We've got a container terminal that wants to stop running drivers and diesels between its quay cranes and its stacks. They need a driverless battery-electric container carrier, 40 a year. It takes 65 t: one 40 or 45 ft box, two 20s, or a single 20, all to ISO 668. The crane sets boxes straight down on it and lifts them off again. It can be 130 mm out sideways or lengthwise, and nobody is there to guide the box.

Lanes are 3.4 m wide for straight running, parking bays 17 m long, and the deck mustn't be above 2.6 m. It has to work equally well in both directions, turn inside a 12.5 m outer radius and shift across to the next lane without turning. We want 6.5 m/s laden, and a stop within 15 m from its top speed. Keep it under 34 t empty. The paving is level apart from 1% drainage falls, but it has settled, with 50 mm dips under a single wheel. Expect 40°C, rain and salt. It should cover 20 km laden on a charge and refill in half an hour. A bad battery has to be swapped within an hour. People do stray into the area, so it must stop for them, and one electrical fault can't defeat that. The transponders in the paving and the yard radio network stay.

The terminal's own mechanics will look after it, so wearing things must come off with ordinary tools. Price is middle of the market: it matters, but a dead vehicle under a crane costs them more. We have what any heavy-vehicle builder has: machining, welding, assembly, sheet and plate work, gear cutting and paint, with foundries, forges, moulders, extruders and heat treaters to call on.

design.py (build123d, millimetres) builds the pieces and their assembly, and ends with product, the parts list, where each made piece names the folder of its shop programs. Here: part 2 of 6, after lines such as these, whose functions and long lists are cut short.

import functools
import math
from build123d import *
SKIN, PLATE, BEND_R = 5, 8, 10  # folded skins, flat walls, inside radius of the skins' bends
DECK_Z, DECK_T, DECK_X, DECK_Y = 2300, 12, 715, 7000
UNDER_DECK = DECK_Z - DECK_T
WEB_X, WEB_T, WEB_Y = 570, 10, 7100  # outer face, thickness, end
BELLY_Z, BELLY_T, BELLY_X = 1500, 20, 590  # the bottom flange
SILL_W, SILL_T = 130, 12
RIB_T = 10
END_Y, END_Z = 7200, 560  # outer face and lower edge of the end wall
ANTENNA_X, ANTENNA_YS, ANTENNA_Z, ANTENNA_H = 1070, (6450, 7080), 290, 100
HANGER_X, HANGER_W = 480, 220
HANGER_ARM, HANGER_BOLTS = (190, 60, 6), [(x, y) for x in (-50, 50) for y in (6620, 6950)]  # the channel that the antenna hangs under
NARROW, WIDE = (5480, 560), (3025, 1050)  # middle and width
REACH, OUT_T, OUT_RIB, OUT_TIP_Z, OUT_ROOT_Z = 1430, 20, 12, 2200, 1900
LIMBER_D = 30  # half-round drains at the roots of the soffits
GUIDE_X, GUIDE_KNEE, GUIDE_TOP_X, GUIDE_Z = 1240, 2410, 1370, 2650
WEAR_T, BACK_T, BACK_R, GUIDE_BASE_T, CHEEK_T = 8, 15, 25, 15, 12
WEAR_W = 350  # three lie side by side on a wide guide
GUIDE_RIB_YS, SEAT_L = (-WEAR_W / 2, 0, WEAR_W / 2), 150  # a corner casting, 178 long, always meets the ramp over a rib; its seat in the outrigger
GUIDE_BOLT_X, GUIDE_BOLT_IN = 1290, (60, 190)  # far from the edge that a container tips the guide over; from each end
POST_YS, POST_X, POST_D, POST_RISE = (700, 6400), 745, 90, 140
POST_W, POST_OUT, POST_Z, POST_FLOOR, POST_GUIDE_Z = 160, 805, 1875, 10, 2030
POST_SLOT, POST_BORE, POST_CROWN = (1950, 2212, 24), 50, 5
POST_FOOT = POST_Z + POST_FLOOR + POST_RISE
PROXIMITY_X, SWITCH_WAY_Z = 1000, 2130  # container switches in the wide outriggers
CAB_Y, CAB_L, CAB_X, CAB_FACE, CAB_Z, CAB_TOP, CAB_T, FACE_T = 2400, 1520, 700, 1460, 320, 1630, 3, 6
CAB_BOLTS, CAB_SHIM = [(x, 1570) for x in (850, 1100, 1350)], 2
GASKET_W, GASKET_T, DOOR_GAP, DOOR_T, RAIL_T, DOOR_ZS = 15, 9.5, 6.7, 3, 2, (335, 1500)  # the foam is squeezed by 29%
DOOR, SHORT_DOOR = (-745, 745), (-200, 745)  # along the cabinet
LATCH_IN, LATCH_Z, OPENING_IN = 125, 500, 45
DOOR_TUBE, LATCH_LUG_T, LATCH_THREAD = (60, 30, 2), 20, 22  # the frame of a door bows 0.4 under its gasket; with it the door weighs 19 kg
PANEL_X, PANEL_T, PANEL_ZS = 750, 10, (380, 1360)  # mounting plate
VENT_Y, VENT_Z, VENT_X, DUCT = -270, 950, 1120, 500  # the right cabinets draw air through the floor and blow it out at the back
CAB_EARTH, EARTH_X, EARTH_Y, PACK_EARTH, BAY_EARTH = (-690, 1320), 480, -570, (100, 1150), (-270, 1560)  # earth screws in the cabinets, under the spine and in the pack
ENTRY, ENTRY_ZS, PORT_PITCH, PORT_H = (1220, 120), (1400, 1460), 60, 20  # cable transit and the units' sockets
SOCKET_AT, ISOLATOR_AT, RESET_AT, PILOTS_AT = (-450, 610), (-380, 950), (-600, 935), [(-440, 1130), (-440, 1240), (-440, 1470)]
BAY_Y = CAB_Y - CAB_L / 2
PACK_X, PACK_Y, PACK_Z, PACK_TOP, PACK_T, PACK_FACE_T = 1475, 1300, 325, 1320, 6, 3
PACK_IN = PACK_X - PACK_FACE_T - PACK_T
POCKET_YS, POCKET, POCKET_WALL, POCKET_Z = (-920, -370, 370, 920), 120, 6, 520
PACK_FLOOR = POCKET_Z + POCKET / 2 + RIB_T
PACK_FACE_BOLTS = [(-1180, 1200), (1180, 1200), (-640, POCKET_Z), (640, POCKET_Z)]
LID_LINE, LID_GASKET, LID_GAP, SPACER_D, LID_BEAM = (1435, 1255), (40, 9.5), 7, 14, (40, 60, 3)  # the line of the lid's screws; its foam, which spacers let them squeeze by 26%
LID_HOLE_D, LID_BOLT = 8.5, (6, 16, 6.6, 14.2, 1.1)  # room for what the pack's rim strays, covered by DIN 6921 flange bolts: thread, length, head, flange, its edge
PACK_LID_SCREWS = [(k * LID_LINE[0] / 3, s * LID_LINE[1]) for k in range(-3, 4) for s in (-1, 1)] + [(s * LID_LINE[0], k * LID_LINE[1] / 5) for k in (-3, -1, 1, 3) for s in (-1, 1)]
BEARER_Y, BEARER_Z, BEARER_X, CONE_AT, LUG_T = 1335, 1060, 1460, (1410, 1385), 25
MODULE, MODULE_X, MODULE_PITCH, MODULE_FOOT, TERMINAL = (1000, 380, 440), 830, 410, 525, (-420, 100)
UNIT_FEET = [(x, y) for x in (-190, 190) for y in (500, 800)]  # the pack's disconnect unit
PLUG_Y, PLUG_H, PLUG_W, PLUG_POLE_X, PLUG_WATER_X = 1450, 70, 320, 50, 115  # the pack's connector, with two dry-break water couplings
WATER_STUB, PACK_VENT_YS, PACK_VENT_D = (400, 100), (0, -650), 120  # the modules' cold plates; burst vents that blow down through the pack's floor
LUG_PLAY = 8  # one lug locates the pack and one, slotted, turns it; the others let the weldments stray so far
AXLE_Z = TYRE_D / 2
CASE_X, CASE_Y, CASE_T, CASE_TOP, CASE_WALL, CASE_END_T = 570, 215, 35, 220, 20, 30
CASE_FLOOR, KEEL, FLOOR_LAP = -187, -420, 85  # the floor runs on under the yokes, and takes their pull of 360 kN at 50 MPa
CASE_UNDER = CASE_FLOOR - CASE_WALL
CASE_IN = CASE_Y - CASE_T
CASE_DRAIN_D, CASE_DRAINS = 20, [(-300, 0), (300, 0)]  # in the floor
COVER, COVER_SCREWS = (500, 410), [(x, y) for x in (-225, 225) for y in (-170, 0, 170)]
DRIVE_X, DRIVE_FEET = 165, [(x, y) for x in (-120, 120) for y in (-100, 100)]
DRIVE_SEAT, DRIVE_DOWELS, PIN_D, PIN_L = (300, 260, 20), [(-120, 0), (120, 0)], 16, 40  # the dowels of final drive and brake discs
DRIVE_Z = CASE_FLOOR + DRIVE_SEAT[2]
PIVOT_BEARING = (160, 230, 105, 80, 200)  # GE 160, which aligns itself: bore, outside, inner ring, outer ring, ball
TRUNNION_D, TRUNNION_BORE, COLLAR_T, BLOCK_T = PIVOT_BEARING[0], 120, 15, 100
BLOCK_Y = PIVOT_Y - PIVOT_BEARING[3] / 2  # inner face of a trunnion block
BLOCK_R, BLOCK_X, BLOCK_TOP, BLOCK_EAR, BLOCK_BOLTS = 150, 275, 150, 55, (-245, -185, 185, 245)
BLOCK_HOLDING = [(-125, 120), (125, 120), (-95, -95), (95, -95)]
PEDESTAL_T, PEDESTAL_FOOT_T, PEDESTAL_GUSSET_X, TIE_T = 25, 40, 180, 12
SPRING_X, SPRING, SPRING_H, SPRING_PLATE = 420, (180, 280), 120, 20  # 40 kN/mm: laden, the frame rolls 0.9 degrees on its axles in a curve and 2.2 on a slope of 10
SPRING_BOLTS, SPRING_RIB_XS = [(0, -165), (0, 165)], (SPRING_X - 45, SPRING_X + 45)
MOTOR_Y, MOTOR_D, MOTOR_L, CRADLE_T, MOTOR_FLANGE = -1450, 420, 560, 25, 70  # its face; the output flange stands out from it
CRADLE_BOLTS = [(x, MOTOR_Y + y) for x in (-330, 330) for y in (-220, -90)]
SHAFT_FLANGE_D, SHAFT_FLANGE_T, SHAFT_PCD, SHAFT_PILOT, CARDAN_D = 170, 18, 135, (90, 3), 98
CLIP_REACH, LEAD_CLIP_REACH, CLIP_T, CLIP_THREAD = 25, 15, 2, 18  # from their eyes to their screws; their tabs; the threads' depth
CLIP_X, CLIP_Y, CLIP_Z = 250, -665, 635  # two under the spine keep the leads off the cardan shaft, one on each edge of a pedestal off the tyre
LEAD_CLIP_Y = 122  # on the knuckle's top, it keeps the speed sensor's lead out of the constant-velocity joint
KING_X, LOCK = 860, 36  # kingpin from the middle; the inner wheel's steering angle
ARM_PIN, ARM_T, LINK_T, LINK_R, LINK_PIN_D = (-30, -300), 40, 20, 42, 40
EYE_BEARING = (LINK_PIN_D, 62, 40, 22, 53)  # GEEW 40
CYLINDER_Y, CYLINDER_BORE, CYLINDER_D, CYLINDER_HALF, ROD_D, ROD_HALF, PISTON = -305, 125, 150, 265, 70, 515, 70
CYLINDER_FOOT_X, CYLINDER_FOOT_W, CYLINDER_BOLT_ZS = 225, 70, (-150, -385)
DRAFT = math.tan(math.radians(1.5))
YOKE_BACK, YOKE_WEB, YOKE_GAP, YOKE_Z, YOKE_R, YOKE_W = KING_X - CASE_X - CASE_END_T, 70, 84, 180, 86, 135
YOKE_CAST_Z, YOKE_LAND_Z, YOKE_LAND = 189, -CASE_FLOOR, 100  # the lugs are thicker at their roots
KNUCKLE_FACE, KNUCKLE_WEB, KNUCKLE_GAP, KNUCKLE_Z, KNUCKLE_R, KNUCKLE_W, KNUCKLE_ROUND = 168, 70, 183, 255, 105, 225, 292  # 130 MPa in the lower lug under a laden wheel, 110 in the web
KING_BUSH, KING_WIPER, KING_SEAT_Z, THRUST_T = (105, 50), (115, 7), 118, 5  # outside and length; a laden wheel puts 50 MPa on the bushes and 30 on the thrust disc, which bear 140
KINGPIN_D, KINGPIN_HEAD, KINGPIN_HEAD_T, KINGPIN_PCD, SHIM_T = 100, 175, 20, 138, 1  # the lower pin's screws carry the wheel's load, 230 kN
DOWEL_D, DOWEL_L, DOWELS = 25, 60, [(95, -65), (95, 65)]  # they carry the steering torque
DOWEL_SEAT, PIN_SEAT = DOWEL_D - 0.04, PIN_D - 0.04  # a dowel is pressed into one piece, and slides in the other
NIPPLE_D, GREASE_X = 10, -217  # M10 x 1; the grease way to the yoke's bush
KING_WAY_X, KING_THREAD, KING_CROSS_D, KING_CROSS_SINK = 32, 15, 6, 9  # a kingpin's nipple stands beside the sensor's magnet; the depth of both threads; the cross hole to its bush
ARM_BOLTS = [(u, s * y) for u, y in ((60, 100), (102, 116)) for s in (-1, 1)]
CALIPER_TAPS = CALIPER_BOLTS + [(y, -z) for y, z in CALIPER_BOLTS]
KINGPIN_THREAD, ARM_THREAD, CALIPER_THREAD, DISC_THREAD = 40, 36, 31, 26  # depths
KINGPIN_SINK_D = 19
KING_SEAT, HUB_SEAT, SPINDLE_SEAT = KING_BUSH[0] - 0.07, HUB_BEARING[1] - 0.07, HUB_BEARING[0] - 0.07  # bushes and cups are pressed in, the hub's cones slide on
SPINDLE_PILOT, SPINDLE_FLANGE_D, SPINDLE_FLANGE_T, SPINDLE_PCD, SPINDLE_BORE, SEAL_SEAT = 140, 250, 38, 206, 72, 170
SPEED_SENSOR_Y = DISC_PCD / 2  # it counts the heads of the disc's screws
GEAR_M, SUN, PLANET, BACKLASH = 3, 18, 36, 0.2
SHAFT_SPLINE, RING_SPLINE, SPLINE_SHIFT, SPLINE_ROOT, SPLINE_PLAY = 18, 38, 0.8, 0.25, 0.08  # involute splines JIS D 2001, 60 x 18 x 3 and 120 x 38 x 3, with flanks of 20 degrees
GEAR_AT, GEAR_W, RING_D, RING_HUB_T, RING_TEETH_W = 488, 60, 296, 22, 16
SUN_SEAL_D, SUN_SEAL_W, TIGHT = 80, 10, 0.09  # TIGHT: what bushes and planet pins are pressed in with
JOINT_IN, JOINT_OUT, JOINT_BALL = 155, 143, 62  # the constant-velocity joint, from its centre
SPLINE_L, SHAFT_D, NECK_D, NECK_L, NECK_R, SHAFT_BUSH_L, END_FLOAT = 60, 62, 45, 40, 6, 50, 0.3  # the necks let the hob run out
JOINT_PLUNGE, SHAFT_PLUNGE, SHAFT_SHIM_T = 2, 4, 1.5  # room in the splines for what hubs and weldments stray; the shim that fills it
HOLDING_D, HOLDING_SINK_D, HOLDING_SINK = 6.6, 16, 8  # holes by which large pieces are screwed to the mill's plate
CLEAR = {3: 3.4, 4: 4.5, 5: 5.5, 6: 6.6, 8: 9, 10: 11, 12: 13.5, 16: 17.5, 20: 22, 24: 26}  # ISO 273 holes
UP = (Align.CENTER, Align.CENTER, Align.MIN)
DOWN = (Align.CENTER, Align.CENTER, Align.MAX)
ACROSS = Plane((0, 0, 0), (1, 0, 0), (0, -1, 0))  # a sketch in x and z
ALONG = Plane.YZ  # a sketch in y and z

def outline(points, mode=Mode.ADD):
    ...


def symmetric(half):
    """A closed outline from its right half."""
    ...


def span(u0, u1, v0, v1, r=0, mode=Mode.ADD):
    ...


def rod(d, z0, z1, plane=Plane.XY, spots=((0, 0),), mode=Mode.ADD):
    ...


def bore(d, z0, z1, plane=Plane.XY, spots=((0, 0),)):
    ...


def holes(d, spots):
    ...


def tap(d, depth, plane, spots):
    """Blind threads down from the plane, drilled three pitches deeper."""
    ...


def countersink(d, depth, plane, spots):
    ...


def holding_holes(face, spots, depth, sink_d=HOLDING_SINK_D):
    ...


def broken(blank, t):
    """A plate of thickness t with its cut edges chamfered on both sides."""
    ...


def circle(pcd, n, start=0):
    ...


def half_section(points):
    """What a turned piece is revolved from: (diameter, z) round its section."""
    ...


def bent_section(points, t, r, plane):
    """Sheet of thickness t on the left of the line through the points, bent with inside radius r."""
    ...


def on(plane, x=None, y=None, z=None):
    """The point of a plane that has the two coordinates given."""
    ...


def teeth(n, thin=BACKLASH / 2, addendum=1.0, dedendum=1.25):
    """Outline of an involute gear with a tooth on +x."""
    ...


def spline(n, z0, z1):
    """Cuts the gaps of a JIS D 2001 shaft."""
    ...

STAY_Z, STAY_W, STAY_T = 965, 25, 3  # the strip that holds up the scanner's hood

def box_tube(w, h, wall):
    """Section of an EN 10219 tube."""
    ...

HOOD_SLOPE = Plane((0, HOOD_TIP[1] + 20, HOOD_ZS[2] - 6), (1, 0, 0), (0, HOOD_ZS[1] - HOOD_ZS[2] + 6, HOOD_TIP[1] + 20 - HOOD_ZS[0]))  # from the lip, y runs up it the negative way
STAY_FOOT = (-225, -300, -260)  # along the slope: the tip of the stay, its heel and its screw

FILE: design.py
def make_hood_stay():
    tip, heel = (tuple(HOOD_SLOPE.from_local_coords((0, v)))[1:] for v in STAY_FOOT[:2])
    with BuildPart() as part:
        extrude(bent_section([(END_Y, STAY_Z + 15), (END_Y, STAY_Z - 35), heel, tip], STAY_T, 5, ALONG), STAY_W / 2, both=True)
        bore(CLEAR[6], -END_Y - STAY_T, -END_Y, ACROSS, [(0, STAY_Z)])
        bore(CLEAR[6], 0, STAY_T, HOOD_SLOPE, [(0, STAY_FOOT[2])])
    return part.part


def make_antenna_hanger():
    """Reaches below the antenna, and guards it. No steel lies under its reading face."""
    with BuildPart() as part:
        with BuildSketch(ACROSS.offset(PLATE - END_Y)):
            span(-HANGER_W / 2, HANGER_W / 2, ANTENNA_Z - DECK_T, END_Z + 80, 15)
        extrude(amount=DECK_T)
    return part.part


def make_antenna_arm():
    (w, h, t), z, start = HANGER_ARM, ANTENNA_Z + ANTENNA_H, HANGER_BOLTS[0][1] - 50
    with BuildPart() as part:
        extrude(bent_section([(-w / 2, z + h), (-w / 2, z), (w / 2, z), (w / 2, z + h)], t, BEND_R, ACROSS.offset(-start)), END_Y - PLATE - DECK_T - start, dir=(0, 1, 0))
        bore(CLEAR[12], z, z + t, spots=HANGER_BOLTS)
    return part.part


# ---------------------------------------------------------------- outriggers and guides
SOFFIT = Vector(REACH - WEB_X, OUT_TIP_Z - OUT_ROOT_Z)
RAMP = [(GUIDE_X, DECK_Z), (GUIDE_X, GUIDE_KNEE), (GUIDE_TOP_X, GUIDE_Z), (REACH + 5, GUIDE_Z)]
RAMP_WAY = (Vector(*RAMP[2]) - Vector(*RAMP[1])).normalized()
RAMP_PLANE = Plane((GUIDE_X, 0, GUIDE_KNEE), (RAMP_WAY.X, 0, RAMP_WAY.Y), (-RAMP_WAY.Y, 0, RAMP_WAY.X))  # x up the slope
WEAR_SCREWS = [(175, -110), (175, 110)]


def behind_ramp(depth, z=None):
    """The point that lies so deep behind the ramp's slope at height z, or at its knee."""
    plane = RAMP_PLANE.offset(-depth)
    return on(plane, y=0, z=z)[::2] if z else on(plane, x=GUIDE_X + depth, y=0)[::2]


def make_outrigger_rib():
    with BuildPart() as part:
        with BuildSketch(ACROSS) as rib:
            outline([(WEB_X, OUT_ROOT_Z), (REACH, OUT_TIP_Z), (REACH, DECK_Z - OUT_T), (DECK_X, DECK_Z - OUT_T), (DECK_X - 8, UNDER_DECK), (WEB_X, UNDER_DECK)])
        extrude(amount=OUT_RIB / 2, both=True)
        with BuildSketch(ACROSS) as window:
            outline([(710, 2010), (1190, 2225), (710, 2225)])
            fillet(window.vertices(), 40)
        extrude(amount=OUT_RIB, both=True, mode=Mode.SUBTRACT)
    return part.part


def guide_bolts(width):
    return [(GUIDE_BOLT_X, s * (width / 2 - d)) for s in (-1, 1) for d in GUIDE_BOLT_IN]


def corner_seat(mode):
    span(GUIDE_X - SEAT_L, GUIDE_X, -WEAR_W / 2, WEAR_W / 2, 15, mode)


def make_corner_seat():
    """Takes the corner casting of a single 20 ft container, and lies flush with the deck."""
    with BuildPart() as part:
        with BuildSketch(Plane.XY.offset(DECK_Z)):
            corner_seat(Mode.ADD)
        extrude(amount=-OUT_T)
    return part.part


def outrigger_top(width):
    with BuildPart() as part:
        with BuildSketch(Plane.XY.offset(DECK_Z)):
            span(DECK_X, REACH + 5, -width / 2, width / 2)
            holes(16, guide_bolts(width))
            if width > NARROW[1]:
                holes(18, [(PROXIMITY_X, 0)])
                corner_seat(Mode.SUBTRACT)
        extrude(amount=-OUT_T)
    return part.part


def soffit(width):
    with BuildPart() as part:
        with BuildSketch(Plane((WEB_X, 0, OUT_ROOT_Z), (SOFFIT.X, 0, SOFFIT.Y), (-SOFFIT.Y, 0, SOFFIT.X))):
            span(0, round(SOFFIT.length) - 10, -width / 2 - 10, width / 2 + 10)
            holes(LIMBER_D, [(0, s * width / 4) for s in (-1, 1)])
            if width > NARROW[1]:
                span(480, 780, -width / 2 + 150, width / 2 - 150, 50, Mode.SUBTRACT)
        extrude(amount=-PLATE)
    return part.part


def guide_base(width):
    with BuildPart() as part:
        with BuildSketch(Plane.XY.offset(DECK_Z)):
            span(GUIDE_X + WEAR_T + BACK_T, REACH, -width / 2 + CHEEK_T, width / 2 - CHEEK_T)
            holes(CLEAR[16], guide_bolts(width))
        extrude(amount=GUIDE_BASE_T)
    return part.part


def guide_back(width, plates):
    with BuildPart() as part:
        extrude(bent_section([behind_ramp(WEAR_T, GUIDE_Z - 35), behind_ramp(WEAR_T), (GUIDE_X + WEAR_T, DECK_Z)], BACK_T, BACK_R, ACROSS), width / 2, both=True)
        bore(10, -WEAR_T - BACK_T, 0, RAMP_PLANE, [(u, v + y) for y in plates for u, v in WEAR_SCREWS])
        with BuildSketch(RAMP_PLANE):  # a socket reaches the guide's bolts through these, under the wear plates
            with Locations(*[((x - GUIDE_X - (WEAR_T + BACK_T / 2) * RAMP_WAY.Y) / RAMP_WAY.X, y) for x, y in guide_bolts(width)]):
                SlotOverall(86, 36)
        extrude(amount=-WEAR_T - BACK_T, mode=Mode.SUBTRACT)
    return part.part


def guide_web(foot):
    depth = WEAR_T + BACK_T
    with BuildPart() as part:
        with BuildSketch(ACROSS) as web:
            outline([(GUIDE_X + depth, foot), (REACH, foot), (REACH, GUIDE_Z - WEAR_T), behind_ramp(depth, GUIDE_Z - WEAR_T), behind_ramp(depth)])
            fillet([v for v in web.vertices() if v.Y > DECK_Z + 50 and v.X < REACH - 1], BACK_R)
        extrude(amount=CHEEK_T / 2, both=True)
    return part.part


def make_guide_rib():
    return guide_web(DECK_Z + GUIDE_BASE_T)


def make_guide_cheek():
    with BuildPart() as part:
        add(guide_web(DECK_Z))
        with BuildSketch(ACROSS) as window:
            outline([(1280, 2370), (1402, 2370), (1402, 2620)])
            fillet(window.vertices(), 18)
        extrude(amount=CHEEK_T, both=True, mode=Mode.SUBTRACT)
    return part.part


def wear_plate(width):
    with BuildPart() as part:
        extrude(bent_section(RAMP[::-1], WEAR_T, BACK_R + BACK_T, ACROSS), width / 2 - 1, both=True)
        countersink(10, WEAR_T, RAMP_PLANE, WEAR_SCREWS)
    return part.part


def make_narrow_outrigger_top():
    return broken(outrigger_top(NARROW[1]), OUT_T)


def make_wide_outrigger_top():
    return broken(outrigger_top(WIDE[1]), OUT_T)


def make_narrow_soffit():
    return soffit(NARROW[1])


def make_wide_soffit():
    return soffit(WIDE[1])


def make_narrow_guide_base():
    return guide_base(NARROW[1])


def make_wide_guide_base():
    return guide_base(WIDE[1])


def make_narrow_guide_back():
    return guide_back(NARROW[1], [0])


def make_wide_guide_back():
    return guide_back(WIDE[1], [-WEAR_W, 0, WEAR_W])


def make_narrow_wear_plate():
    return wear_plate(NARROW[1])


def make_wide_wear_plate():
    return wear_plate(WEAR_W)


# ---------------------------------------------------------------- stop pins
POST_IN = (POST_X - (POST_OUT - POST_X), POST_OUT - SKIN, POST_W / 2 - SKIN)  # the guide plates: x from, x to, half width


def make_pin_box():
    w = POST_W / 2
    with BuildPart() as part:
        extrude(bent_section([(POST_IN[0], -w), (POST_OUT, -w), (POST_OUT, w), (POST_IN[0], w)], SKIN, BEND_R, Plane.XY.offset(POST_Z)), UNDER_DECK - POST_Z, dir=(0, 0, 1))
        with BuildSketch(ALONG.offset(POST_OUT)):
            with Locations((0, (POST_SLOT[0] + POST_SLOT[1]) / 2)):
                SlotOverall(POST_SLOT[1] - POST_SLOT[0] + 0.2, POST_SLOT[2] + 2, rotation=90)
        extrude(amount=-SKIN, mode=Mode.SUBTRACT)
    return part.part


def make_pin_box_cheek():
    # carries the box's side on to the web, as so deep a channel won't go under the brake's punch
    with BuildPart() as part:
        with BuildSketch(ACROSS):
            span(WEB_X, POST_IN[0], POST_Z, UNDER_DECK - SILL_T)  # inside the spine it goes under the sill
            span(WEB_X + 18, POST_IN[0] - 12, 1930, 2230, 40, Mode.SUBTRACT)
        extrude(amount=PLATE / 2, both=True)
    return part.part


def pin_plate(x0, x1, half, hole, t):
    with BuildPart() as part:
        with BuildSketch() as plate:
            span(x0, x1, -half, half)
            fillet(plate.vertices().group_by(Axis.X)[-1], 15)
            holes(hole, [(POST_X, 0)])
        extrude(amount=t)
    return part.part


def make_pin_cap():
    return pin_plate(POST_IN[0], POST_OUT, POST_W / 2, POST_D + 1, DECK_T)


def make_pin_guide():
    return pin_plate(*POST_IN, POST_D + 1, DECK_T)


def make_pin_floor():
    return pin_plate(*POST_IN, 16, POST_FLOOR)  # with a drain


STOP_SCREW_Z, STOP_SEAT_D = POST_SLOT[1] - POST_SLOT[2] / 2 - POST_FOOT, 25
POST_L = DECK_Z + POST_RISE - POST_FOOT
COIL_D, COIL_WIRE, COIL_L = 46, 5, POST_RISE + POST_L - POST_CROWN
STOP_SCREW_SEAT = Plane((POST_D / 2 - 2, 0, STOP_SCREW_Z), (0, 1, 0), (1, 0, 0))


def make_stop_pin():
    with BuildPart() as part:
        revolve(half_section([(POST_BORE, 0), (POST_D - 4, 0), (POST_D, 2), (POST_D, POST_L - 6), (POST_D - 12, POST_L), (0, POST_L), (0, POST_L - POST_CROWN), (POST_BORE, POST_L - POST_CROWN)]), Axis.Z)
        bore(STOP_SEAT_D, 0, POST_D, STOP_SCREW_SEAT)
        bore(16, -POST_D / 2 + 2, 0, STOP_SCREW_SEAT)
    return part.part


def make_pin_spring():
    with BuildPart() as part:
        rod(COIL_D, 0, COIL_L)
        bore(COIL_D - 2 * COIL_WIRE, 0, COIL_L)
    return part.part


# ---------------------------------------------------------------- cabinets, built about their own middle
CAB_HALF = CAB_L / 2
FACE_OUT = CAB_FACE + FACE_T
DOOR_X = FACE_OUT + DOOR_GAP
ENTRY_AT = ALONG.shift_origin((0, 0, sum(ENTRY_ZS) / 2)).offset(CAB_X)


def grille(plane, t):
    """0.13 m2 of slots that a finger doesn't pass."""
    with BuildSketch(plane) as slots:
        with GridLocations(16, 162, 30, 3):
            SlotOverall(150, 10, rotation=90)
    return extrude(slots.sketch, t, mode=Mode.PRIVATE)


def make_cabinet_shell():
    with BuildPart() as part:
        extrude(bent_section([(CAB_FACE, CAB_HALF), (CAB_X, CAB_HALF), (CAB_X, -CAB_HALF), (CAB_FACE, -CAB_HALF)], CAB_T, 5, Plane.XY.offset(CAB_Z + SKIN)), CAB_TOP - CAB_Z - 2 * SKIN, dir=(0, 0, 1))
        bore(CLEAR[10], -CAB_L, CAB_L, ACROSS, CAB_BOLTS)
        with BuildSketch(ENTRY_AT):
            RectangleRounded(*ENTRY, 20)
        extrude(amount=CAB_T, mode=Mode.SUBTRACT)
    return part.part


def make_vented_shell():
    with BuildPart() as part:
        add(make_cabinet_shell())
        add(grille(ALONG.shift_origin((0, VENT_Y, VENT_Z)).offset(CAB_X), CAB_T), mode=Mode.SUBTRACT)
    return part.part


def make_cabinet_end():
    """Floor and roof."""
    with BuildPart() as part:
        with BuildSketch() as plate:
            span(CAB_X, CAB_FACE, -CAB_HALF, CAB_HALF)
            fillet(plate.vertices().group_by(Axis.X)[0], 8)
        extrude(amount=SKIN)
    return part.part


def vented_floor_blank():
    with BuildPart() as part:
        add(make_cabinet_end())
        add(grille(Plane.XY.shift_origin((VENT_X, VENT_Y, 0)), SKIN), mode=Mode.SUBTRACT)
    return part.part


def make_vented_floor():
    return broken(vented_floor_blank(), SKIN)


def make_cabinet_shim():
    # fills the room that lets the cabinet in between bay wall and rib
    with BuildPart() as part:
        with BuildSketch(ACROSS):
            span(CAB_BOLTS[0][0] - 40, CAB_BOLTS[-1][0] + 40, CAB_BOLTS[0][1] - 25, CAB_BOLTS[0][1] + 25, 5)
            holes(CLEAR[10], CAB_BOLTS)
        extrude(amount=CAB_SHIM / 2, both=True)
    return part.part


def latches(door):
    return [(door[0] + LATCH_IN, LATCH_Z), (door[1] - LATCH_IN, LATCH_Z)]


SILL_Z = DOOR_ZS[0] + OPENING_IN
SOCKET_SCREWS = [(SOCKET_AT[0] + u, SOCKET_AT[1] + v) for u in (-85, 85) for v in (-85, 85)]


def cabinet_face(door):
    with BuildPart() as part:
        with BuildSketch(ALONG.offset(CAB_FACE)):
            span(-CAB_HALF, CAB_HALF, CAB_Z, CAB_TOP)
            span(door[0] + OPENING_IN, door[1] - OPENING_IN, SILL_Z, DOOR_ZS[1] - OPENING_IN, 10, Mode.SUBTRACT)
            if door == SHORT_DOOR:
                holes(140, [SOCKET_AT])
                holes(6, SOCKET_SCREWS)
                holes(22.3, [ISOLATOR_AT, RESET_AT, *PILOTS_AT])
        extrude(amount=FACE_T)
    return part.part


def door_gasket(door):
    with BuildPart() as part:
        with BuildSketch(ALONG.offset(FACE_OUT)):
            for edge, r, mode in ((35 - GASKET_W, 20, Mode.ADD), (35, 5, Mode.SUBTRACT)):
                span(door[0] + edge, door[1] - edge, DOOR_ZS[0] + edge, DOOR_ZS[1] - edge, r, mode)
        extrude(amount=GASKET_T)
    return part.part


def door_leaf(door):
    with BuildPart() as part:
        with BuildSketch(ALONG.offset(DOOR_X)):
            span(*door, *DOOR_ZS, 12)
            holes(CLEAR[10], latches(door))
        extrude(amount=DOOR_T)
    return part.part


def drip_rail(door):
    """Sheds the rain, and holds the door's top edge."""
    x, z = DOOR_X + DOOR_T, DOOR_ZS[1] + 10
    with BuildPart() as part:
        extrude(bent_section([(FACE_OUT, z + 50), (FACE_OUT, z + 16), (x, z), (x, z - 25)], RAIL_T, 3, ACROSS.offset(-door[0])), door[1] - door[0], dir=(0, 1, 0))
    return part.part


FRAME_IN, UPRIGHT_IN = OPENING_IN + 15, LATCH_IN - 35  # from the door's edge to the ends of its rails, and to its uprights
FRAME_ZS = (SILL_Z + DOOR_TUBE[1] / 2, DOOR_ZS[1] - FRAME_IN - DOOR_TUBE[1] / 2)  # the lower rail stands on the sill, so that an unlatched door stays in place
UPRIGHT_L = FRAME_ZS[1] - FRAME_ZS[0] - DOOR_TUBE[1]


def rail_length(door):
    return door[1] - door[0] - 2 * FRAME_IN


def door_tube(length):
    with BuildPart() as part:
        with BuildSketch():
            Rectangle(*DOOR_TUBE[:2])
            Rectangle(*[side - 2 * DOOR_TUBE[2] for side in DOOR_TUBE[:2]], mode=Mode.SUBTRACT)
        extrude(amount=length)
    return part.part


def make_door_stiffener():
    return door_tube(UPRIGHT_L)


def make_door_rail():
    return door_tube(rail_length(DOOR))


def make_short_door_rail():
    return door_tube(rail_length(SHORT_DOOR))


def latch_lug_blank():
    floor, throat, back = CAB_Z + SKIN, DOOR_X - DOOR_TUBE[0] - 5, DOOR_X - DOOR_TUBE[0] - 55
    with BuildPart() as part:
        with BuildSketch(ACROSS) as lug:
            outline([(back - 30, floor), (CAB_FACE - 8, floor), (CAB_FACE, floor + 8), (CAB_FACE, SILL_Z), (throat, SILL_Z), (throat, LATCH_Z - 60), (DOOR_X, LATCH_Z - 20), (DOOR_X, LATCH_Z + 20), (back, LATCH_Z + 20)])
            fillet([v for v in lug.vertices() if abs(v.X - throat) < 1], 4)
        extrude(amount=LATCH_LUG_T / 2, both=True)
    return part.part


def make_latch_lug():
    # reaches round the door's lower rail; the door comes tight on its nose when the gasket is squeezed
    with BuildPart() as part:
        add(latch_lug_blank())
        tap(10, LATCH_THREAD, ALONG.offset(DOOR_X), [(0, LATCH_Z)])
    return part.part


def make_cabinet_face():
    return broken(cabinet_face(DOOR), FACE_T)


def make_charging_face():
    return broken(cabinet_face(SHORT_DOOR), FACE_T)


def make_door_gasket():
    return door_gasket(DOOR)


def make_short_door_gasket():
    return door_gasket(SHORT_DOOR)


def make_door():
    return broken(door_leaf(DOOR), DOOR_T)


def make_short_door():
    return broken(door_leaf(SHORT_DOOR), DOOR_T)


def make_drip_rail():
    return broken(drip_rail(DOOR), RAIL_T)


def make_short_drip_rail():
    return broken(drip_rail(SHORT_DOOR), RAIL_T)


# Units on the mounting plates: width, height, depth, sockets on top, and their places (y, z) in each cabinet
UNITS = {"Inverter": (480, 300, 200, 7), "Distribution box": (480, 420, 340, 7), "Controller": (300, 200, 70, 5), "Navigation computer": (320, 220, 120, 3),
         "Converter": (400, 260, 160, 5), "Backup battery": (500, 260, 300, 1), "Hydraulic station": (900, 760, 160, 11), "Chiller": (620, 760, 520, 9), "Safety relay": (560, 120, 200, 9)}
LAYOUT = [[("Distribution box", 270, 720), ("Inverter", 270, 1110)],
          [("Controller", -450, 1180), ("Controller", -30, 1180), ("Navigation computer", 390, 1180), ("Converter", -330, 700), ("Backup battery", 270, 700), ("Safety relay", 330, 940)],
          [("Chiller", VENT_Y, VENT_Z), ("Inverter", 390, 1110)],
          [("Hydraulic station", 30, 920)]]
PANEL = ALONG.offset(PANEL_X + PANEL_T)
UNIT_FLANGE, UNIT_SCREW = 6, 10
STATION_HOLE_D = 12  # ISO 273 coarse, as the hydraulic station's feet lie far apart


def unit_screws(name, y=0, z=0):
    w, h = UNITS[name][:2]
    return [(y + u * (w / 2 + 18), z + v * (h / 2 - 30)) for u in (-1, 1) for v in (-1, 1)]


def unit_ports(name):
    """Its sockets: along it, and out from the mounting plate."""
    depth, n = UNITS[name][2:]
    return [(PORT_PITCH * (k - n // 2), depth - 35) for k in range(n)]


def mounting_plate(cabinet):
    with BuildPart() as part:
        with BuildSketch(PANEL):
            span(CAB_T - CAB_HALF, CAB_HALF - CAB_T, *PANEL_ZS)
            holes(UNIT_SCREW, [spot for unit in LAYOUT[cabinet] for spot in unit_screws(*unit)])
            holes(8, [CAB_EARTH])
            if cabinet == 2:
                span(VENT_Y - DUCT / 2 - 3, VENT_Y + DUCT / 2 + 3, VENT_Z - DUCT / 2 - 3, VENT_Z + DUCT / 2 + 3, 5, Mode.SUBTRACT)
        extrude(amount=-PANEL_T)
    return part.part


def make_power_plate():
    return mounting_plate(0)


def make_control_plate():
    return mounting_plate(1)


def make_cooling_plate():
    return mounting_plate(2)


def make_hydraulic_plate():
    return mounting_plate(3)


# ---------------------------------------------------------------- power pack
PACK_RIM, PACK_LIP = PACK_TOP - PACK_FACE_T - LID_GAP, 70
MODULE_YS = [MODULE_PITCH * (k - 2.5) for k in range(6)]
MODULE_BOLTS = [(-MODULE_FOOT, 0), (MODULE_FOOT, 0)]
TERMINAL_Z, LINK_BAR_T = MODULE[2] + 20, 6
LINK_HOLES = [(0, s * (MODULE_PITCH / 2 - TERMINAL[1])) for s in (-1, 1)]
PLUG_BOLTS = [(s * (PLUG_W / 2 + 20), BEARER_Z + PLUG_H + 90) for s in (-1, 1)]
SOCKET_BOLTS = [(x, PLUG_Y) for x, _ in PLUG_BOLTS]
VENT_SCREWS = circle(PACK_VENT_D + 40, 4, 45)
CONE_D, CONE_H = 40, 55


def make_pack_bearer():
    y = BAY_Y - RIB_T
    with BuildPart() as part:
        extrude(bent_section([(y, BEARER_Z), (BEARER_Y, BEARER_Z), (BEARER_Y, CAB_Z + 10), (y, CAB_Z + 10)], PACK_T, 15, ALONG), BEARER_X - PACK_T, both=True)
        bore(20.4, BEARER_Z - PACK_T, BEARER_Z, spots=[(s * CONE_AT[0], CONE_AT[1]) for s in (-1, 1)])
        bore(6, BEARER_Z - PACK_T, BEARER_Z, spots=SOCKET_BOLTS)
    return part.part


def make_bearer_cap():
    with BuildPart() as part:
        with BuildSketch(ALONG) as cap:
            span(BEARER_Y, BAY_Y - RIB_T, CAB_Z + 10, BEARER_Z)
            fillet(cap.vertices().group_by(Axis.X)[0], 21)
        extrude(amount=PACK_T / 2, both=True)
    return part.part


def make_centring_cone():
    with BuildPart() as part:
        revolve(half_section([(0, -PACK_T), (18, -PACK_T), (20, 1 - PACK_T), (20, 0), (CONE_D, 0), (CONE_D, 20), (16, CONE_H), (0, CONE_H)]), Axis.Z)
    return part.part


def make_pack_tube():
    with BuildPart() as part:
        with BuildSketch(ALONG):
            box_tube(POCKET, POCKET, POCKET_WALL)
        extrude(amount=PACK_IN, both=True)
    return part.part


def make_pack_floor():
    with BuildPart() as part:
        with BuildSketch(Plane.XY.offset(PACK_FLOOR)):
            Rectangle(2 * PACK_IN, 2 * (PACK_Y - PACK_T))
            holes(10, [(s * MODULE_X + u, y) for s in (-1, 1) for y in MODULE_YS for u, _ in MODULE_BOLTS] + UNIT_FEET)
            holes(8, [PACK_EARTH])
            holes(PACK_VENT_D, [(0, y) for y in PACK_VENT_YS])
            holes(6, [(u, y + v) for y in PACK_VENT_YS for u, v in VENT_SCREWS])
        extrude(amount=-RIB_T)
    return part.part


def pack_wall(plug):
    with BuildPart() as part:
        extrude(bent_section([(PACK_Y, PACK_Z), (PACK_Y, PACK_RIM), (PACK_Y - PACK_LIP, PACK_RIM)], PACK_T, 15, ALONG), PACK_IN, both=True)
        bore(6, PACK_RIM - PACK_T, PACK_RIM, spots=[spot for spot in PACK_LID_SCREWS if spot[1] == LID_LINE[1]])
        if plug:
            bore(6, -PACK_Y, 0, ACROSS, PLUG_BOLTS)
            with BuildSketch(ACROSS.offset(-PACK_Y)):
                span(15 - PLUG_W / 2, PLUG_W / 2 - 15, BEARER_Z + PLUG_H + 5, BEARER_Z + PLUG_H + 95, 15)
            extrude(amount=PACK_T, mode=Mode.SUBTRACT)
    return part.part


def make_pack_wall():
    return broken(pack_wall(False), PACK_T)


def make_plug_wall():
    return broken(pack_wall(True), PACK_T)


def make_pack_rail():
    # carries the lid's gasket along each end
    with BuildPart() as part:
        with BuildSketch(Plane.XY.offset(PACK_RIM)):
            span(PACK_IN - 60, PACK_IN, PACK_LIP - PACK_Y, PACK_Y - PACK_LIP)
            holes(6, [(x, y) for x, y in PACK_LID_SCREWS if x > 0 and abs(y) < LID_LINE[1]])
        extrude(amount=-PACK_T)
    return part.part


def pocket_holes():
    with Locations(*[(y, POCKET_Z) for y in POCKET_YS]):
        RectangleRounded(POCKET - 25, POCKET - 15, 20, mode=Mode.SUBTRACT)


def make_pack_end():
    with BuildPart() as part:
        with BuildSketch(ALONG.offset(PACK_IN)):
            span(-PACK_Y, PACK_Y, PACK_Z, PACK_RIM)
            pocket_holes()
            holes(CLEAR[12], PACK_FACE_BOLTS)
        extrude(amount=PACK_T)
    return part.part


FACE_PAD, FACE_PAD_T, FACE_THREAD = 60, 25, 14


def face_pad_blank():
    with BuildPart() as part:
        with BuildSketch():
            RectangleRounded(FACE_PAD, FACE_PAD, 8)
        extrude(amount=FACE_PAD_T)
    return part.part


def make_face_pad():
    # a blind thread for the face's bolt, which lets no water through the pack's end
    with BuildPart() as part:
        add(face_pad_blank())
        tap(12, FACE_THREAD, BOTTOM, [(0, 0)])
    return part.part


def pack_face_blank():
    with BuildPart() as part:
        with BuildSketch(ALONG.offset(PACK_X)):
            span(-PACK_Y, PACK_Y, PACK_Z, PACK_TOP, 15)
            pocket_holes()
            holes(CLEAR[12], PACK_FACE_BOLTS)
        extrude(amount=-PACK_FACE_T)
    return part.part


def make_pack_face():
    return broken(pack_face_blank(), PACK_FACE_T)


def pack_lid_blank():
    with BuildPart() as part:
        with BuildSketch(Plane.XY.offset(PACK_TOP)):
            RectangleRounded(2 * (PACK_IN + PACK_T - 2), 2 * PACK_Y - 20, 15)
            holes(LID_HOLE_D, PACK_LID_SCREWS)
        extrude(amount=-PACK_FACE_T)
    return part.part


def make_pack_lid():
    return broken(pack_lid_blank(), PACK_FACE_T)


LID_BEAM_L = 2 * (PACK_Y - PACK_LIP - 10)


def make_lid_beam():
    with BuildPart() as part:
        with BuildSketch(ACROSS):
            box_tube(*LID_BEAM)
        extrude(amount=LID_BEAM_L / 2, both=True)
    return part.part


def make_lid_gasket():
    (x, y), (width, t) = LID_LINE, LID_GASKET
    with BuildPart() as part:
        with BuildSketch(Plane.XY.offset(PACK_RIM)):
            Rectangle(2 * x + width, 2 * y + width)
            Rectangle(2 * x - width, 2 * y - width, mode=Mode.SUBTRACT)
            holes(SPACER_D, PACK_LID_SCREWS)
        extrude(amount=t)
    return part.part


def pack_lug(along, across):
    """With so much play each way, beyond the cone's own."""
    reach = CONE_AT[1] - PACK_Y
    with BuildPart() as part:
        with BuildSketch() as lug:
            span(-55, 55, -reach, 50)
            fillet(lug.vertices().group_by(Axis.Y)[-1], 40)
            if along == across:
                holes(CONE_D + 2 + 2 * along, [(0, 0)])
            else:
                SlotOverall(CONE_D + 2 + 2 * across, CONE_D + 2, mode=Mode.SUBTRACT)
        extrude(amount=LUG_T)
    return part.part


def make_locating_lug():
    return pack_lug(0, 0)


def make_slotted_lug():
    return pack_lug(0, LUG_PLAY)


def make_pack_lug():
    return pack_lug(LUG_PLAY, LUG_PLAY)


def make_lug_gusset():
    with BuildPart() as part:
        with BuildSketch(ALONG):
            outline([(0, 12), (12, 0), (100, 0), (100, 15), (15, 195), (0, 195)])
        extrude(amount=PLATE / 2, both=True)
    return part.part


def make_module_link():
    with BuildPart() as part:
        with BuildSketch():
            RectangleRounded(40, 2 * LINK_HOLES[1][1] + 40, 6)
            holes(CLEAR[10], LINK_HOLES)
        extrude(amount=LINK_BAR_T)  # 240 mm2 for the 375 A that a string is charged with
    return part.part


# ---------------------------------------------------------------- axle beam and its mounts
CASE_ROOF = CASE_TOP - CASE_WALL
BRACKET_SCREWS, BRACKET_T, BRACKET_Z = [(545, -25), (545, 25)], 6, 326
UNDER_SPINE = BELLY_Z - AXLE_Z
BLOCK_MIDDLE = BLOCK_Y + BLOCK_T / 2
BLOCK_WAY_D, PIVOT_SEAT = PIVOT_BEARING[4] + 10, PIVOT_BEARING[1] - 0.05  # a shoulder behind the bearing takes the axle's thrust
FOOT_TOP = BLOCK_TOP + PEDESTAL_FOOT_T
SEAT_Z, TIE_Y = CASE_TOP + SPRING_H, BLOCK_MIDDLE - PEDESTAL_T / 2  # the springs' seats and the ties span between the pedestals
PEDESTAL_EDGES = [Plane((s * WEB_X, 0, CLIP_Z), (0, 0, 1), (s, 0, 0)) for s in (1, -1)]  # where the hose clips lie
CYLINDER_BOLTS = [(s * CYLINDER_FOOT_X, z) for s in (-1, 1) for z in CYLINDER_BOLT_ZS]
MOTOR_BOLTS, PARK_BOLTS = circle(340, 6), circle(250, 4, 45)
GUSSET_X, GUSSET_T = 255, 15


def make_axle_side():
    """The welding jig holds the two trunnions in line in their holes."""
    with BuildPart() as part:
        with BuildSketch(ACROSS):
            outline(symmetric([(280, KEEL), (390, -240), (CASE_X, CASE_UNDER - 13), (CASE_X, CASE_ROOF)]))
            holes(TRUNNION_D + 2, [(0, 0)])
            holes(20, CYLINDER_BOLTS)
        extrude(amount=CASE_T / 2, both=True)
    return part.part


def make_axle_floor():
    """The beam's tension flange, in one flat plate from yoke to yoke."""
    back = CASE_X + CASE_END_T
    with BuildPart() as part:
        with BuildSketch(Plane.XY.offset(CASE_FLOOR)):
            outline(symmetric([(back, -CASE_IN), (back + FLOOR_LAP, -YOKE_W - 15), (back + FLOOR_LAP, YOKE_W + 15), (back, CASE_IN)]))
            holes(CLEAR[16], DRIVE_FEET)
            holes(CASE_DRAIN_D, CASE_DRAINS)
        extrude(amount=-CASE_WALL)
    return part.part


def drive_seat_blank(stock=0):
    with BuildPart() as part:
        with BuildSketch(Plane.XY.offset(CASE_FLOOR)):
            RectangleRounded(*DRIVE_SEAT[:2], 15)
        extrude(amount=DRIVE_SEAT[2] + stock)
    return part.part


def make_drive_seat():
    """Faced and bored once it is welded to the flat floor plate, before the sides go on; the welding jig then sets the yokes from its face and dowel holes."""
    with BuildPart() as part:
        add(drive_seat_blank())
        bore(CLEAR[16], CASE_FLOOR, DRIVE_Z, spots=DRIVE_FEET)
        bore(PIN_SEAT, CASE_FLOOR, DRIVE_Z, spots=DRIVE_DOWELS)
    return part.part


def make_axle_roof():
    with BuildPart() as part:
        with BuildSketch(Plane.XY.offset(CASE_TOP)):
            Rectangle(2 * CASE_X, 2 * CASE_Y - 20)
            RectangleRounded(2 * DRIVE_X + 30, 350, 20, mode=Mode.SUBTRACT)
            holes(10, COVER_SCREWS)
            holes(8, BRACKET_SCREWS)
        extrude(amount=-CASE_WALL)
    return part.part


def make_axle_rib():
    """Stands under a spring."""
    with BuildPart() as part:
        with BuildSketch(ALONG):
            outline(symmetric([(CASE_IN, -110), (CASE_IN, CASE_ROOF - 15), (CASE_IN - 15, CASE_ROOF)]))
            holes(90, [(0, 0)])
        extrude(amount=TIE_T / 2, both=True)
    return part.part


def make_cylinder_chock():
    """Lies between the cylinder's feet, and takes its thrust off the bolts."""
    x = CYLINDER_FOOT_X - CYLINDER_FOOT_W / 2 - 0.3
    with BuildPart() as part:
        with BuildSketch(ACROSS.offset(CASE_Y)):
            span(-x, x, -230, -140, 5)
        extrude(amount=CASE_WALL)
    return part.part


def make_axle_cover():
    with BuildPart() as part:
        with BuildSketch(Plane.XY.offset(CASE_TOP)):
            RectangleRounded(*COVER, 20)
            holes(CLEAR[10], COVER_SCREWS)
        extrude(amount=RIB_T)
    return part.part


def make_axle_end():
    with BuildPart() as part:
        with BuildSketch(ALONG.offset(CASE_X)):
            span(-CASE_Y - 10, CASE_Y + 10, CASE_FLOOR, CASE_TOP, 10)
            holes(90, [(0, 0)])
        extrude(amount=CASE_END_T)
    return part.part


def make_trunnion():
    end, seat = COLLAR_T + PIVOT_BEARING[2], TRUNNION_D - 0.04
    with BuildPart() as part:
        revolve(half_section([(TRUNNION_BORE, -CASE_T), (TRUNNION_D - 2, -CASE_T), (TRUNNION_D, 1 - CASE_T), (TRUNNION_D, 0), (215, 0), (215, COLLAR_T), (seat, COLLAR_T),
                              (seat, end - 2), (seat - 4, end), (TRUNNION_BORE, end)]), Axis.Z)
    return part.part


def make_shaft_bush():
    inside, outside = SHAFT_D + TIGHT, SPINDLE_BORE + TIGHT  # its bore closes in as it is pressed
    with BuildPart() as part:
        revolve(half_section([(inside, 0), (outside, 0), (outside, SHAFT_BUSH_L - 1), (outside - 1, SHAFT_BUSH_L), (inside, SHAFT_BUSH_L)]), Axis.Z)
        bore(6, 0, SPINDLE_BORE, ALONG, [(0, SHAFT_BUSH_L / 2)])  # lets the grease in
    return part.part


def trunnion_block_blank(stock=0):
    ear = BLOCK_TOP - BLOCK_EAR
    with BuildPart() as part:
        with BuildSketch(ACROSS):
            outline(symmetric([(BLOCK_R, 0), (BLOCK_R, ear), (BLOCK_X, ear), (BLOCK_X, BLOCK_TOP + stock)]))
            Circle(BLOCK_R)
            holes(BLOCK_WAY_D, [(0, 0)])
        extrude(amount=BLOCK_T / 2, both=True)
    return part.part


def make_trunnion_block():
    with BuildPart() as part:
        add(trunnion_block_blank())
        bore(PIVOT_SEAT, BLOCK_T / 2 - PIVOT_BEARING[3], BLOCK_T / 2, ACROSS)
        bore(CLEAR[24], BLOCK_TOP - BLOCK_EAR, BLOCK_TOP, spots=[(x, 0) for x in BLOCK_BOLTS])
        bore(HOLDING_D, -BLOCK_T, BLOCK_T, ACROSS, BLOCK_HOLDING)
    return part.part


def make_pedestal_foot():
    with BuildPart() as part:
        with BuildSketch(Plane.XY.offset(BLOCK_TOP)):
            span(-BLOCK_X - 20, BLOCK_X + 20, -BLOCK_T / 2, 135, 10)
            holes(24, [(x, 0) for x in BLOCK_BOLTS])
        extrude(amount=PEDESTAL_FOOT_T)
    return part.part

def make_pedestal():
    with BuildPart() as part:
        with BuildSketch(ACROSS):
            outline(symmetric([(BLOCK_X, FOOT_TOP), (SPRING_X + 110, SEAT_Z - 10), (WEB_X, UNDER_SPINE - 60), (WEB_X, UNDER_SPINE)]))
            holes(160, [(0, 470)])
        extrude(amount=PEDESTAL_T / 2, both=True)
        for edge in PEDESTAL_EDGES:
            tap(8, CLIP_THREAD, edge, [(CLIP_REACH, 0)])
    return part.part


def gusset(reach, drop, foot=30):
    with BuildPart() as part:
        with BuildSketch(ALONG):
            outline([(0, -20), (20, 0), (reach, 0), (reach, -30), (foot, -drop), (0, -drop)])
        extrude(amount=GUSSET_T / 2, both=True)
    return part.part


def make_pedestal_gusset():
    return gusset(300, UNDER_SPINE - FOOT_TOP, 110)


def make_cradle_gusset():
    return gusset(270, 620)


def make_bay_gusset():
    return gusset(170, 900)


def make_pedestal_tie():
    """Joins an axle's two pedestals against its brakes' 95 kN, and backs the springs' seats."""
    with BuildPart() as part:
        with BuildSketch(ALONG):
            outline(symmetric([(TIE_Y, SEAT_Z + SPRING_PLATE), (TIE_Y, UNDER_SPINE - 20), (TIE_Y - 20, UNDER_SPINE)]))
        extrude(amount=TIE_T / 2, both=True)
    return part.part


def make_spring_seat():
    with BuildPart() as part:
        with BuildSketch(Plane.XY.offset(SEAT_Z)):
            Rectangle(SPRING[0] + 20, 2 * TIE_Y)
            holes(12, SPRING_BOLTS)
        extrude(amount=SPRING_PLATE)
    return part.part


def make_cradle_top():
    with BuildPart() as part:
        with BuildSketch(Plane.XY.offset(UNDER_SPINE)):
            span(-380, 380, MOTOR_Y - 290, MOTOR_Y + 60, 20)
            holes(CLEAR[20], CRADLE_BOLTS)
        extrude(amount=-CASE_WALL)
    return part.part


def make_cradle_face():
    with BuildPart() as part:
        with BuildSketch(ACROSS.offset(-MOTOR_Y)):
            outline(symmetric([(130, -230), (290, -70), (290, UNDER_SPINE - CASE_WALL)]))
            holes(230.4, [(0, 0)])
            holes(CLEAR[16], MOTOR_BOLTS)
            holes(240, [(0, 440)])
        extrude(amount=-CRADLE_T)
    return part.part


def make_sensor_bracket():
    with BuildPart() as part:
        extrude(bent_section([(525, CASE_TOP), (610, CASE_TOP), (610, BRACKET_Z), (KING_X + 20, BRACKET_Z)], BRACKET_T, 15, ACROSS), 45, both=True)
        bore(CLEAR[8], 0, BRACKET_Z, spots=BRACKET_SCREWS)
        bore(18, 0, BRACKET_Z + BRACKET_T, spots=[(KING_X, 0)])
    return part.part


# ---------------------------------------------------------------- shafts
TIP_D, SPLINE_D = GEAR_M * (SUN + 2), GEAR_M * (SHAFT_SPLINE + 1.8)
SOCKET_AT_DRIVE = 90  # the floors of the final drive's sockets, from its centre
HALF_SHAFT_L = KING_X - JOINT_IN + SPLINE_L - SOCKET_AT_DRIVE - 2 * END_FLOAT
SHAFT_END = -MOTOR_Y - MOTOR_FLANGE  # the motor's flange, from the axle
SHAFT_BOLTS = circle(SHAFT_PCD, 6)
JOURNAL = SHAFT_D - 0.08
SUN_FROM, SUN_TO, SUN_JOURNAL = JOINT_OUT - SPLINE_L + END_FLOAT, GEAR_AT + GEAR_W, JOINT_OUT + NECK_L
PILOT_AT = KNUCKLE_FACE - 18


HALF_SHAFT_NECKS = [(SPLINE_L + 15, SPLINE_L + 15 + NECK_L), (HALF_SHAFT_L - SPLINE_L - NECK_L, HALF_SHAFT_L - SPLINE_L)]
SUN_BUSH_AT = SUN_JOURNAL + 2 + SUN_SEAL_W
SUN_NECKS = [(JOINT_OUT, SUN_JOURNAL), (SUN_BUSH_AT + SHAFT_BUSH_L + 2, GEAR_AT)]


def shaft_blank(start, necks, end, tip):
    """For a spline at its start; its end has this diameter."""
    (_, b), (c, _) = necks
    with BuildPart() as part:
        revolve(half_section([(0, start), (SPLINE_D - 2, start), (SPLINE_D, start + 1), (SPLINE_D, b), (JOURNAL - 1, b), (JOURNAL, b + 1), (JOURNAL, c - 1), (JOURNAL - 1, c), (tip, c),
                              (tip, end - 1), (tip - 2, end), (0, end)]), Axis.Z)
        for ends in necks:
            with BuildSketch(ACROSS):
                span(NECK_D / 2, SHAFT_D, *ends, NECK_R)
            revolve(axis=Axis.Z, mode=Mode.SUBTRACT)
    return part.part


def half_shaft_blank():
    return shaft_blank(0, HALF_SHAFT_NECKS, HALF_SHAFT_L, SPLINE_D)


def sun_shaft_blank():
    return shaft_blank(SUN_FROM, SUN_NECKS, SUN_TO, TIP_D)


def make_half_shaft():
    with BuildPart() as part:
        add(half_shaft_blank())
        spline(SHAFT_SPLINE, 0, HALF_SHAFT_NECKS[0][0] + NECK_R)
        spline(SHAFT_SPLINE, HALF_SHAFT_NECKS[1][1] - NECK_R, HALF_SHAFT_L)
    return part.part


def make_shaft_shim():
    """Lies in the joint's socket. Its thickness is picked at assembly, to keep the joint on the kingpin's axis."""
    with BuildPart() as part:
        rod(GEAR_M * SHAFT_SPLINE - 1, -SHAFT_SHIM_T, 0)
    return part.part


def make_sun_shaft():
    with BuildPart() as part:
        add(sun_shaft_blank())
        spline(SHAFT_SPLINE, SUN_FROM, SUN_NECKS[0][0] + NECK_R)
        extrude(Plane.XY.offset(GEAR_AT - NECK_R) * (Face(Wire.make_circle(TIP_D)) - teeth(SUN, addendum=1.2)), GEAR_W + NECK_R, dir=(0, 0, 1), mode=Mode.SUBTRACT)
    return part.part


# ---------------------------------------------------------------- steering; the kingpin is the origin
LINK_L = math.hypot(KING_X + ARM_PIN[0] - ROD_HALF, ARM_PIN[1] - CYLINDER_Y)
ARM_EDGE, STOP_LEVER, STOP_GAP, STOP_BAR, STOP_THREAD = -80, 205, 24, 80, 45  # the arm's flank meets the stop screw with 180 kN at most; the screw's free shank; its block
KINGPIN_SCREWS, SPINDLE_SCREWS = circle(KINGPIN_PCD, 6), circle(SPINDLE_PCD, 8, 22.5)
EYE_SEAT, ARM_REGISTER = EYE_BEARING[1] - 0.04, KINGPIN_HEAD + 0.15
TOP, BOTTOM = Plane.XY, Plane((0, 0, 0), (1, 0, 0), (0, 0, -1))


def rod_travel(angle):
    """Where the steering rod stands when the knuckle on +x has turned by this angle."""
    pin = Vector(*ARM_PIN).rotate(Axis.Z, angle)
    return KING_X + pin.X - math.sqrt(LINK_L**2 - (pin.Y - CYLINDER_Y) ** 2) - ROD_HALF


STROKE = -rod_travel(-LOCK)
OUTER_LOCK = min((k / 10 for k in range(10 * LOCK)), key=lambda angle: abs(rod_travel(angle) - STROKE))


def fork(back, half_width, web, gap, height, r, fall, way_d):
    """A casting with two lugs round the kingpin and its machined back at x = back, drafted toward the lugs' tips, where it has lost fall of its height. The shaft's way is cast in."""
    way = math.copysign(1, back)
    inner, tip = back - way * web, -way * (r + 1)
    with BuildSketch() as plan:
        with BuildLine():
            side = Polyline((back, 0), (back, half_width), (inner, half_width - web * DRAFT))
            lean = math.atan2(half_width - web * DRAFT, abs(inner)) + math.acos(r / math.hypot(inner, half_width - web * DRAFT))
            touch = (way * r * math.cos(lean), r * math.sin(lean))
            Line(side @ 1, touch)
            ThreePointArc(touch, (-way * r, 0), (touch[0], -touch[1]))
            Polyline((touch[0], -touch[1]), (inner, web * DRAFT - half_width), (back, -half_width), (back, 0))
        make_face()
    with BuildSketch(ACROSS) as throat:
        wide = gap + abs(tip - inner) * DRAFT
        outline([(inner, -gap), (inner, gap), (tip, wide), (tip, -wide)])
        fillet([v for v in throat.vertices() if abs(v.X - inner) < 1], 16)
    with BuildSketch(ACROSS) as side:
        outline([(back, -height), (back, height), (tip, height - fall), (tip, fall - height)])
    with BuildPart() as part:
        extrude(plan.sketch, height, both=True)
        extrude(side.sketch, half_width + 1, both=True, mode=Mode.INTERSECT)
        extrude(throat.sketch, half_width + 1, both=True, mode=Mode.SUBTRACT)
        with Locations(Plane((back, 0, 0), z_dir=(-way, 0, 0))):
            Cone(way_d / 2, way_d / 2 + web * DRAFT, web, align=UP, mode=Mode.SUBTRACT)
    return part.part


def yoke_casting():
    return fork(-YOKE_BACK, YOKE_W, YOKE_WEB, YOKE_GAP, YOKE_CAST_Z, YOKE_R, YOKE_CAST_Z - YOKE_Z - 2, SPINDLE_BORE - 12)


def knuckle_casting(stock=0, rise=0):
    with BuildPart() as part:
        add(fork(KNUCKLE_FACE + stock, KNUCKLE_W + stock * DRAFT, KNUCKLE_WEB + stock, KNUCKLE_GAP, KNUCKLE_Z + rise, KNUCKLE_R, 1.25 * stock, SPINDLE_PILOT - 12))
        with Locations(ALONG.offset(KNUCKLE_FACE + stock)):  # rounded to turn inside the rim
            Cone(KNUCKLE_ROUND - 300 * DRAFT, KNUCKLE_ROUND + stock * DRAFT, 300 + stock, align=DOWN, mode=Mode.INTERSECT)
    return part.part


def make_yoke():
    with BuildPart() as part:
        add(yoke_casting())
        with BuildSketch(ACROSS):
            span(-YOKE_BACK, YOKE_LAND - YOKE_BACK, -YOKE_LAND_Z, YOKE_LAND_Z)
            span(-YOKE_BACK, YOKE_R + 1, -YOKE_Z, YOKE_Z)
        extrude(amount=YOKE_W + 1, both=True, mode=Mode.INTERSECT)
        for face in (TOP, BOTTOM):
            bore(KING_SEAT, KING_SEAT_Z, YOKE_Z, face)
            bore(KING_WIPER[0], YOKE_Z - KING_WIPER[1], YOKE_Z, face)
        bore(SPINDLE_BORE, -YOKE_BACK, YOKE_WEB - YOKE_BACK, ALONG)
        bore(NIPPLE_D - 1, 0, YOKE_W, ACROSS, [(GREASE_X, 0)])
        bore(NIPPLE_D, YOKE_W - 12, YOKE_W, ACROSS, [(GREASE_X, 0)])
    return part.part


def make_knuckle():
    face = ALONG.offset(KNUCKLE_FACE)
    with BuildPart() as part:
        add(knuckle_casting())
        bore(KINGPIN_D, -KNUCKLE_Z, KNUCKLE_Z)
        for lug in (TOP, BOTTOM):
            tap(16, KINGPIN_THREAD, lug.offset(KNUCKLE_Z), KINGPIN_SCREWS)
            holding_holes(lug.offset(KNUCKLE_Z), KINGPIN_SCREWS, KNUCKLE_Z, KINGPIN_SINK_D)  # in line with the threads, so that the lug has no more holes
        tap(20, ARM_THREAD, BOTTOM.offset(KNUCKLE_Z), ARM_BOLTS)
        bore(DOWEL_SEAT, -KNUCKLE_Z, DOWEL_L / 2 + 1 - KNUCKLE_Z, spots=DOWELS)
        bore(SPINDLE_PILOT, -KNUCKLE_WEB, 0, face)
        bore(20, -KNUCKLE_WEB, 0, face, SPINDLE_SCREWS)
        bore(18, -KNUCKLE_WEB, 0, face, [(SPEED_SENSOR_Y, 0)])
        tap(20, CALIPER_THREAD, face, CALIPER_TAPS)
        tap(6, CLIP_THREAD, TOP.offset(KNUCKLE_Z), [(0, LEAD_CLIP_Y - LEAD_CLIP_REACH)])
    return part.part


KINGPIN_SEAT = KNUCKLE_Z + SHIM_T
KINGPIN_TOP, KINGPIN_TIP, KINGPIN_JOURNAL = KINGPIN_SEAT + KINGPIN_HEAD_T, KING_SEAT_Z + THRUST_T + 0.05, KINGPIN_D - 0.04
KING_CROSS_Z, KING_CORE_L = KING_SEAT_Z + THRUST_T + KING_BUSH[1] / 2, KING_THREAD + 4
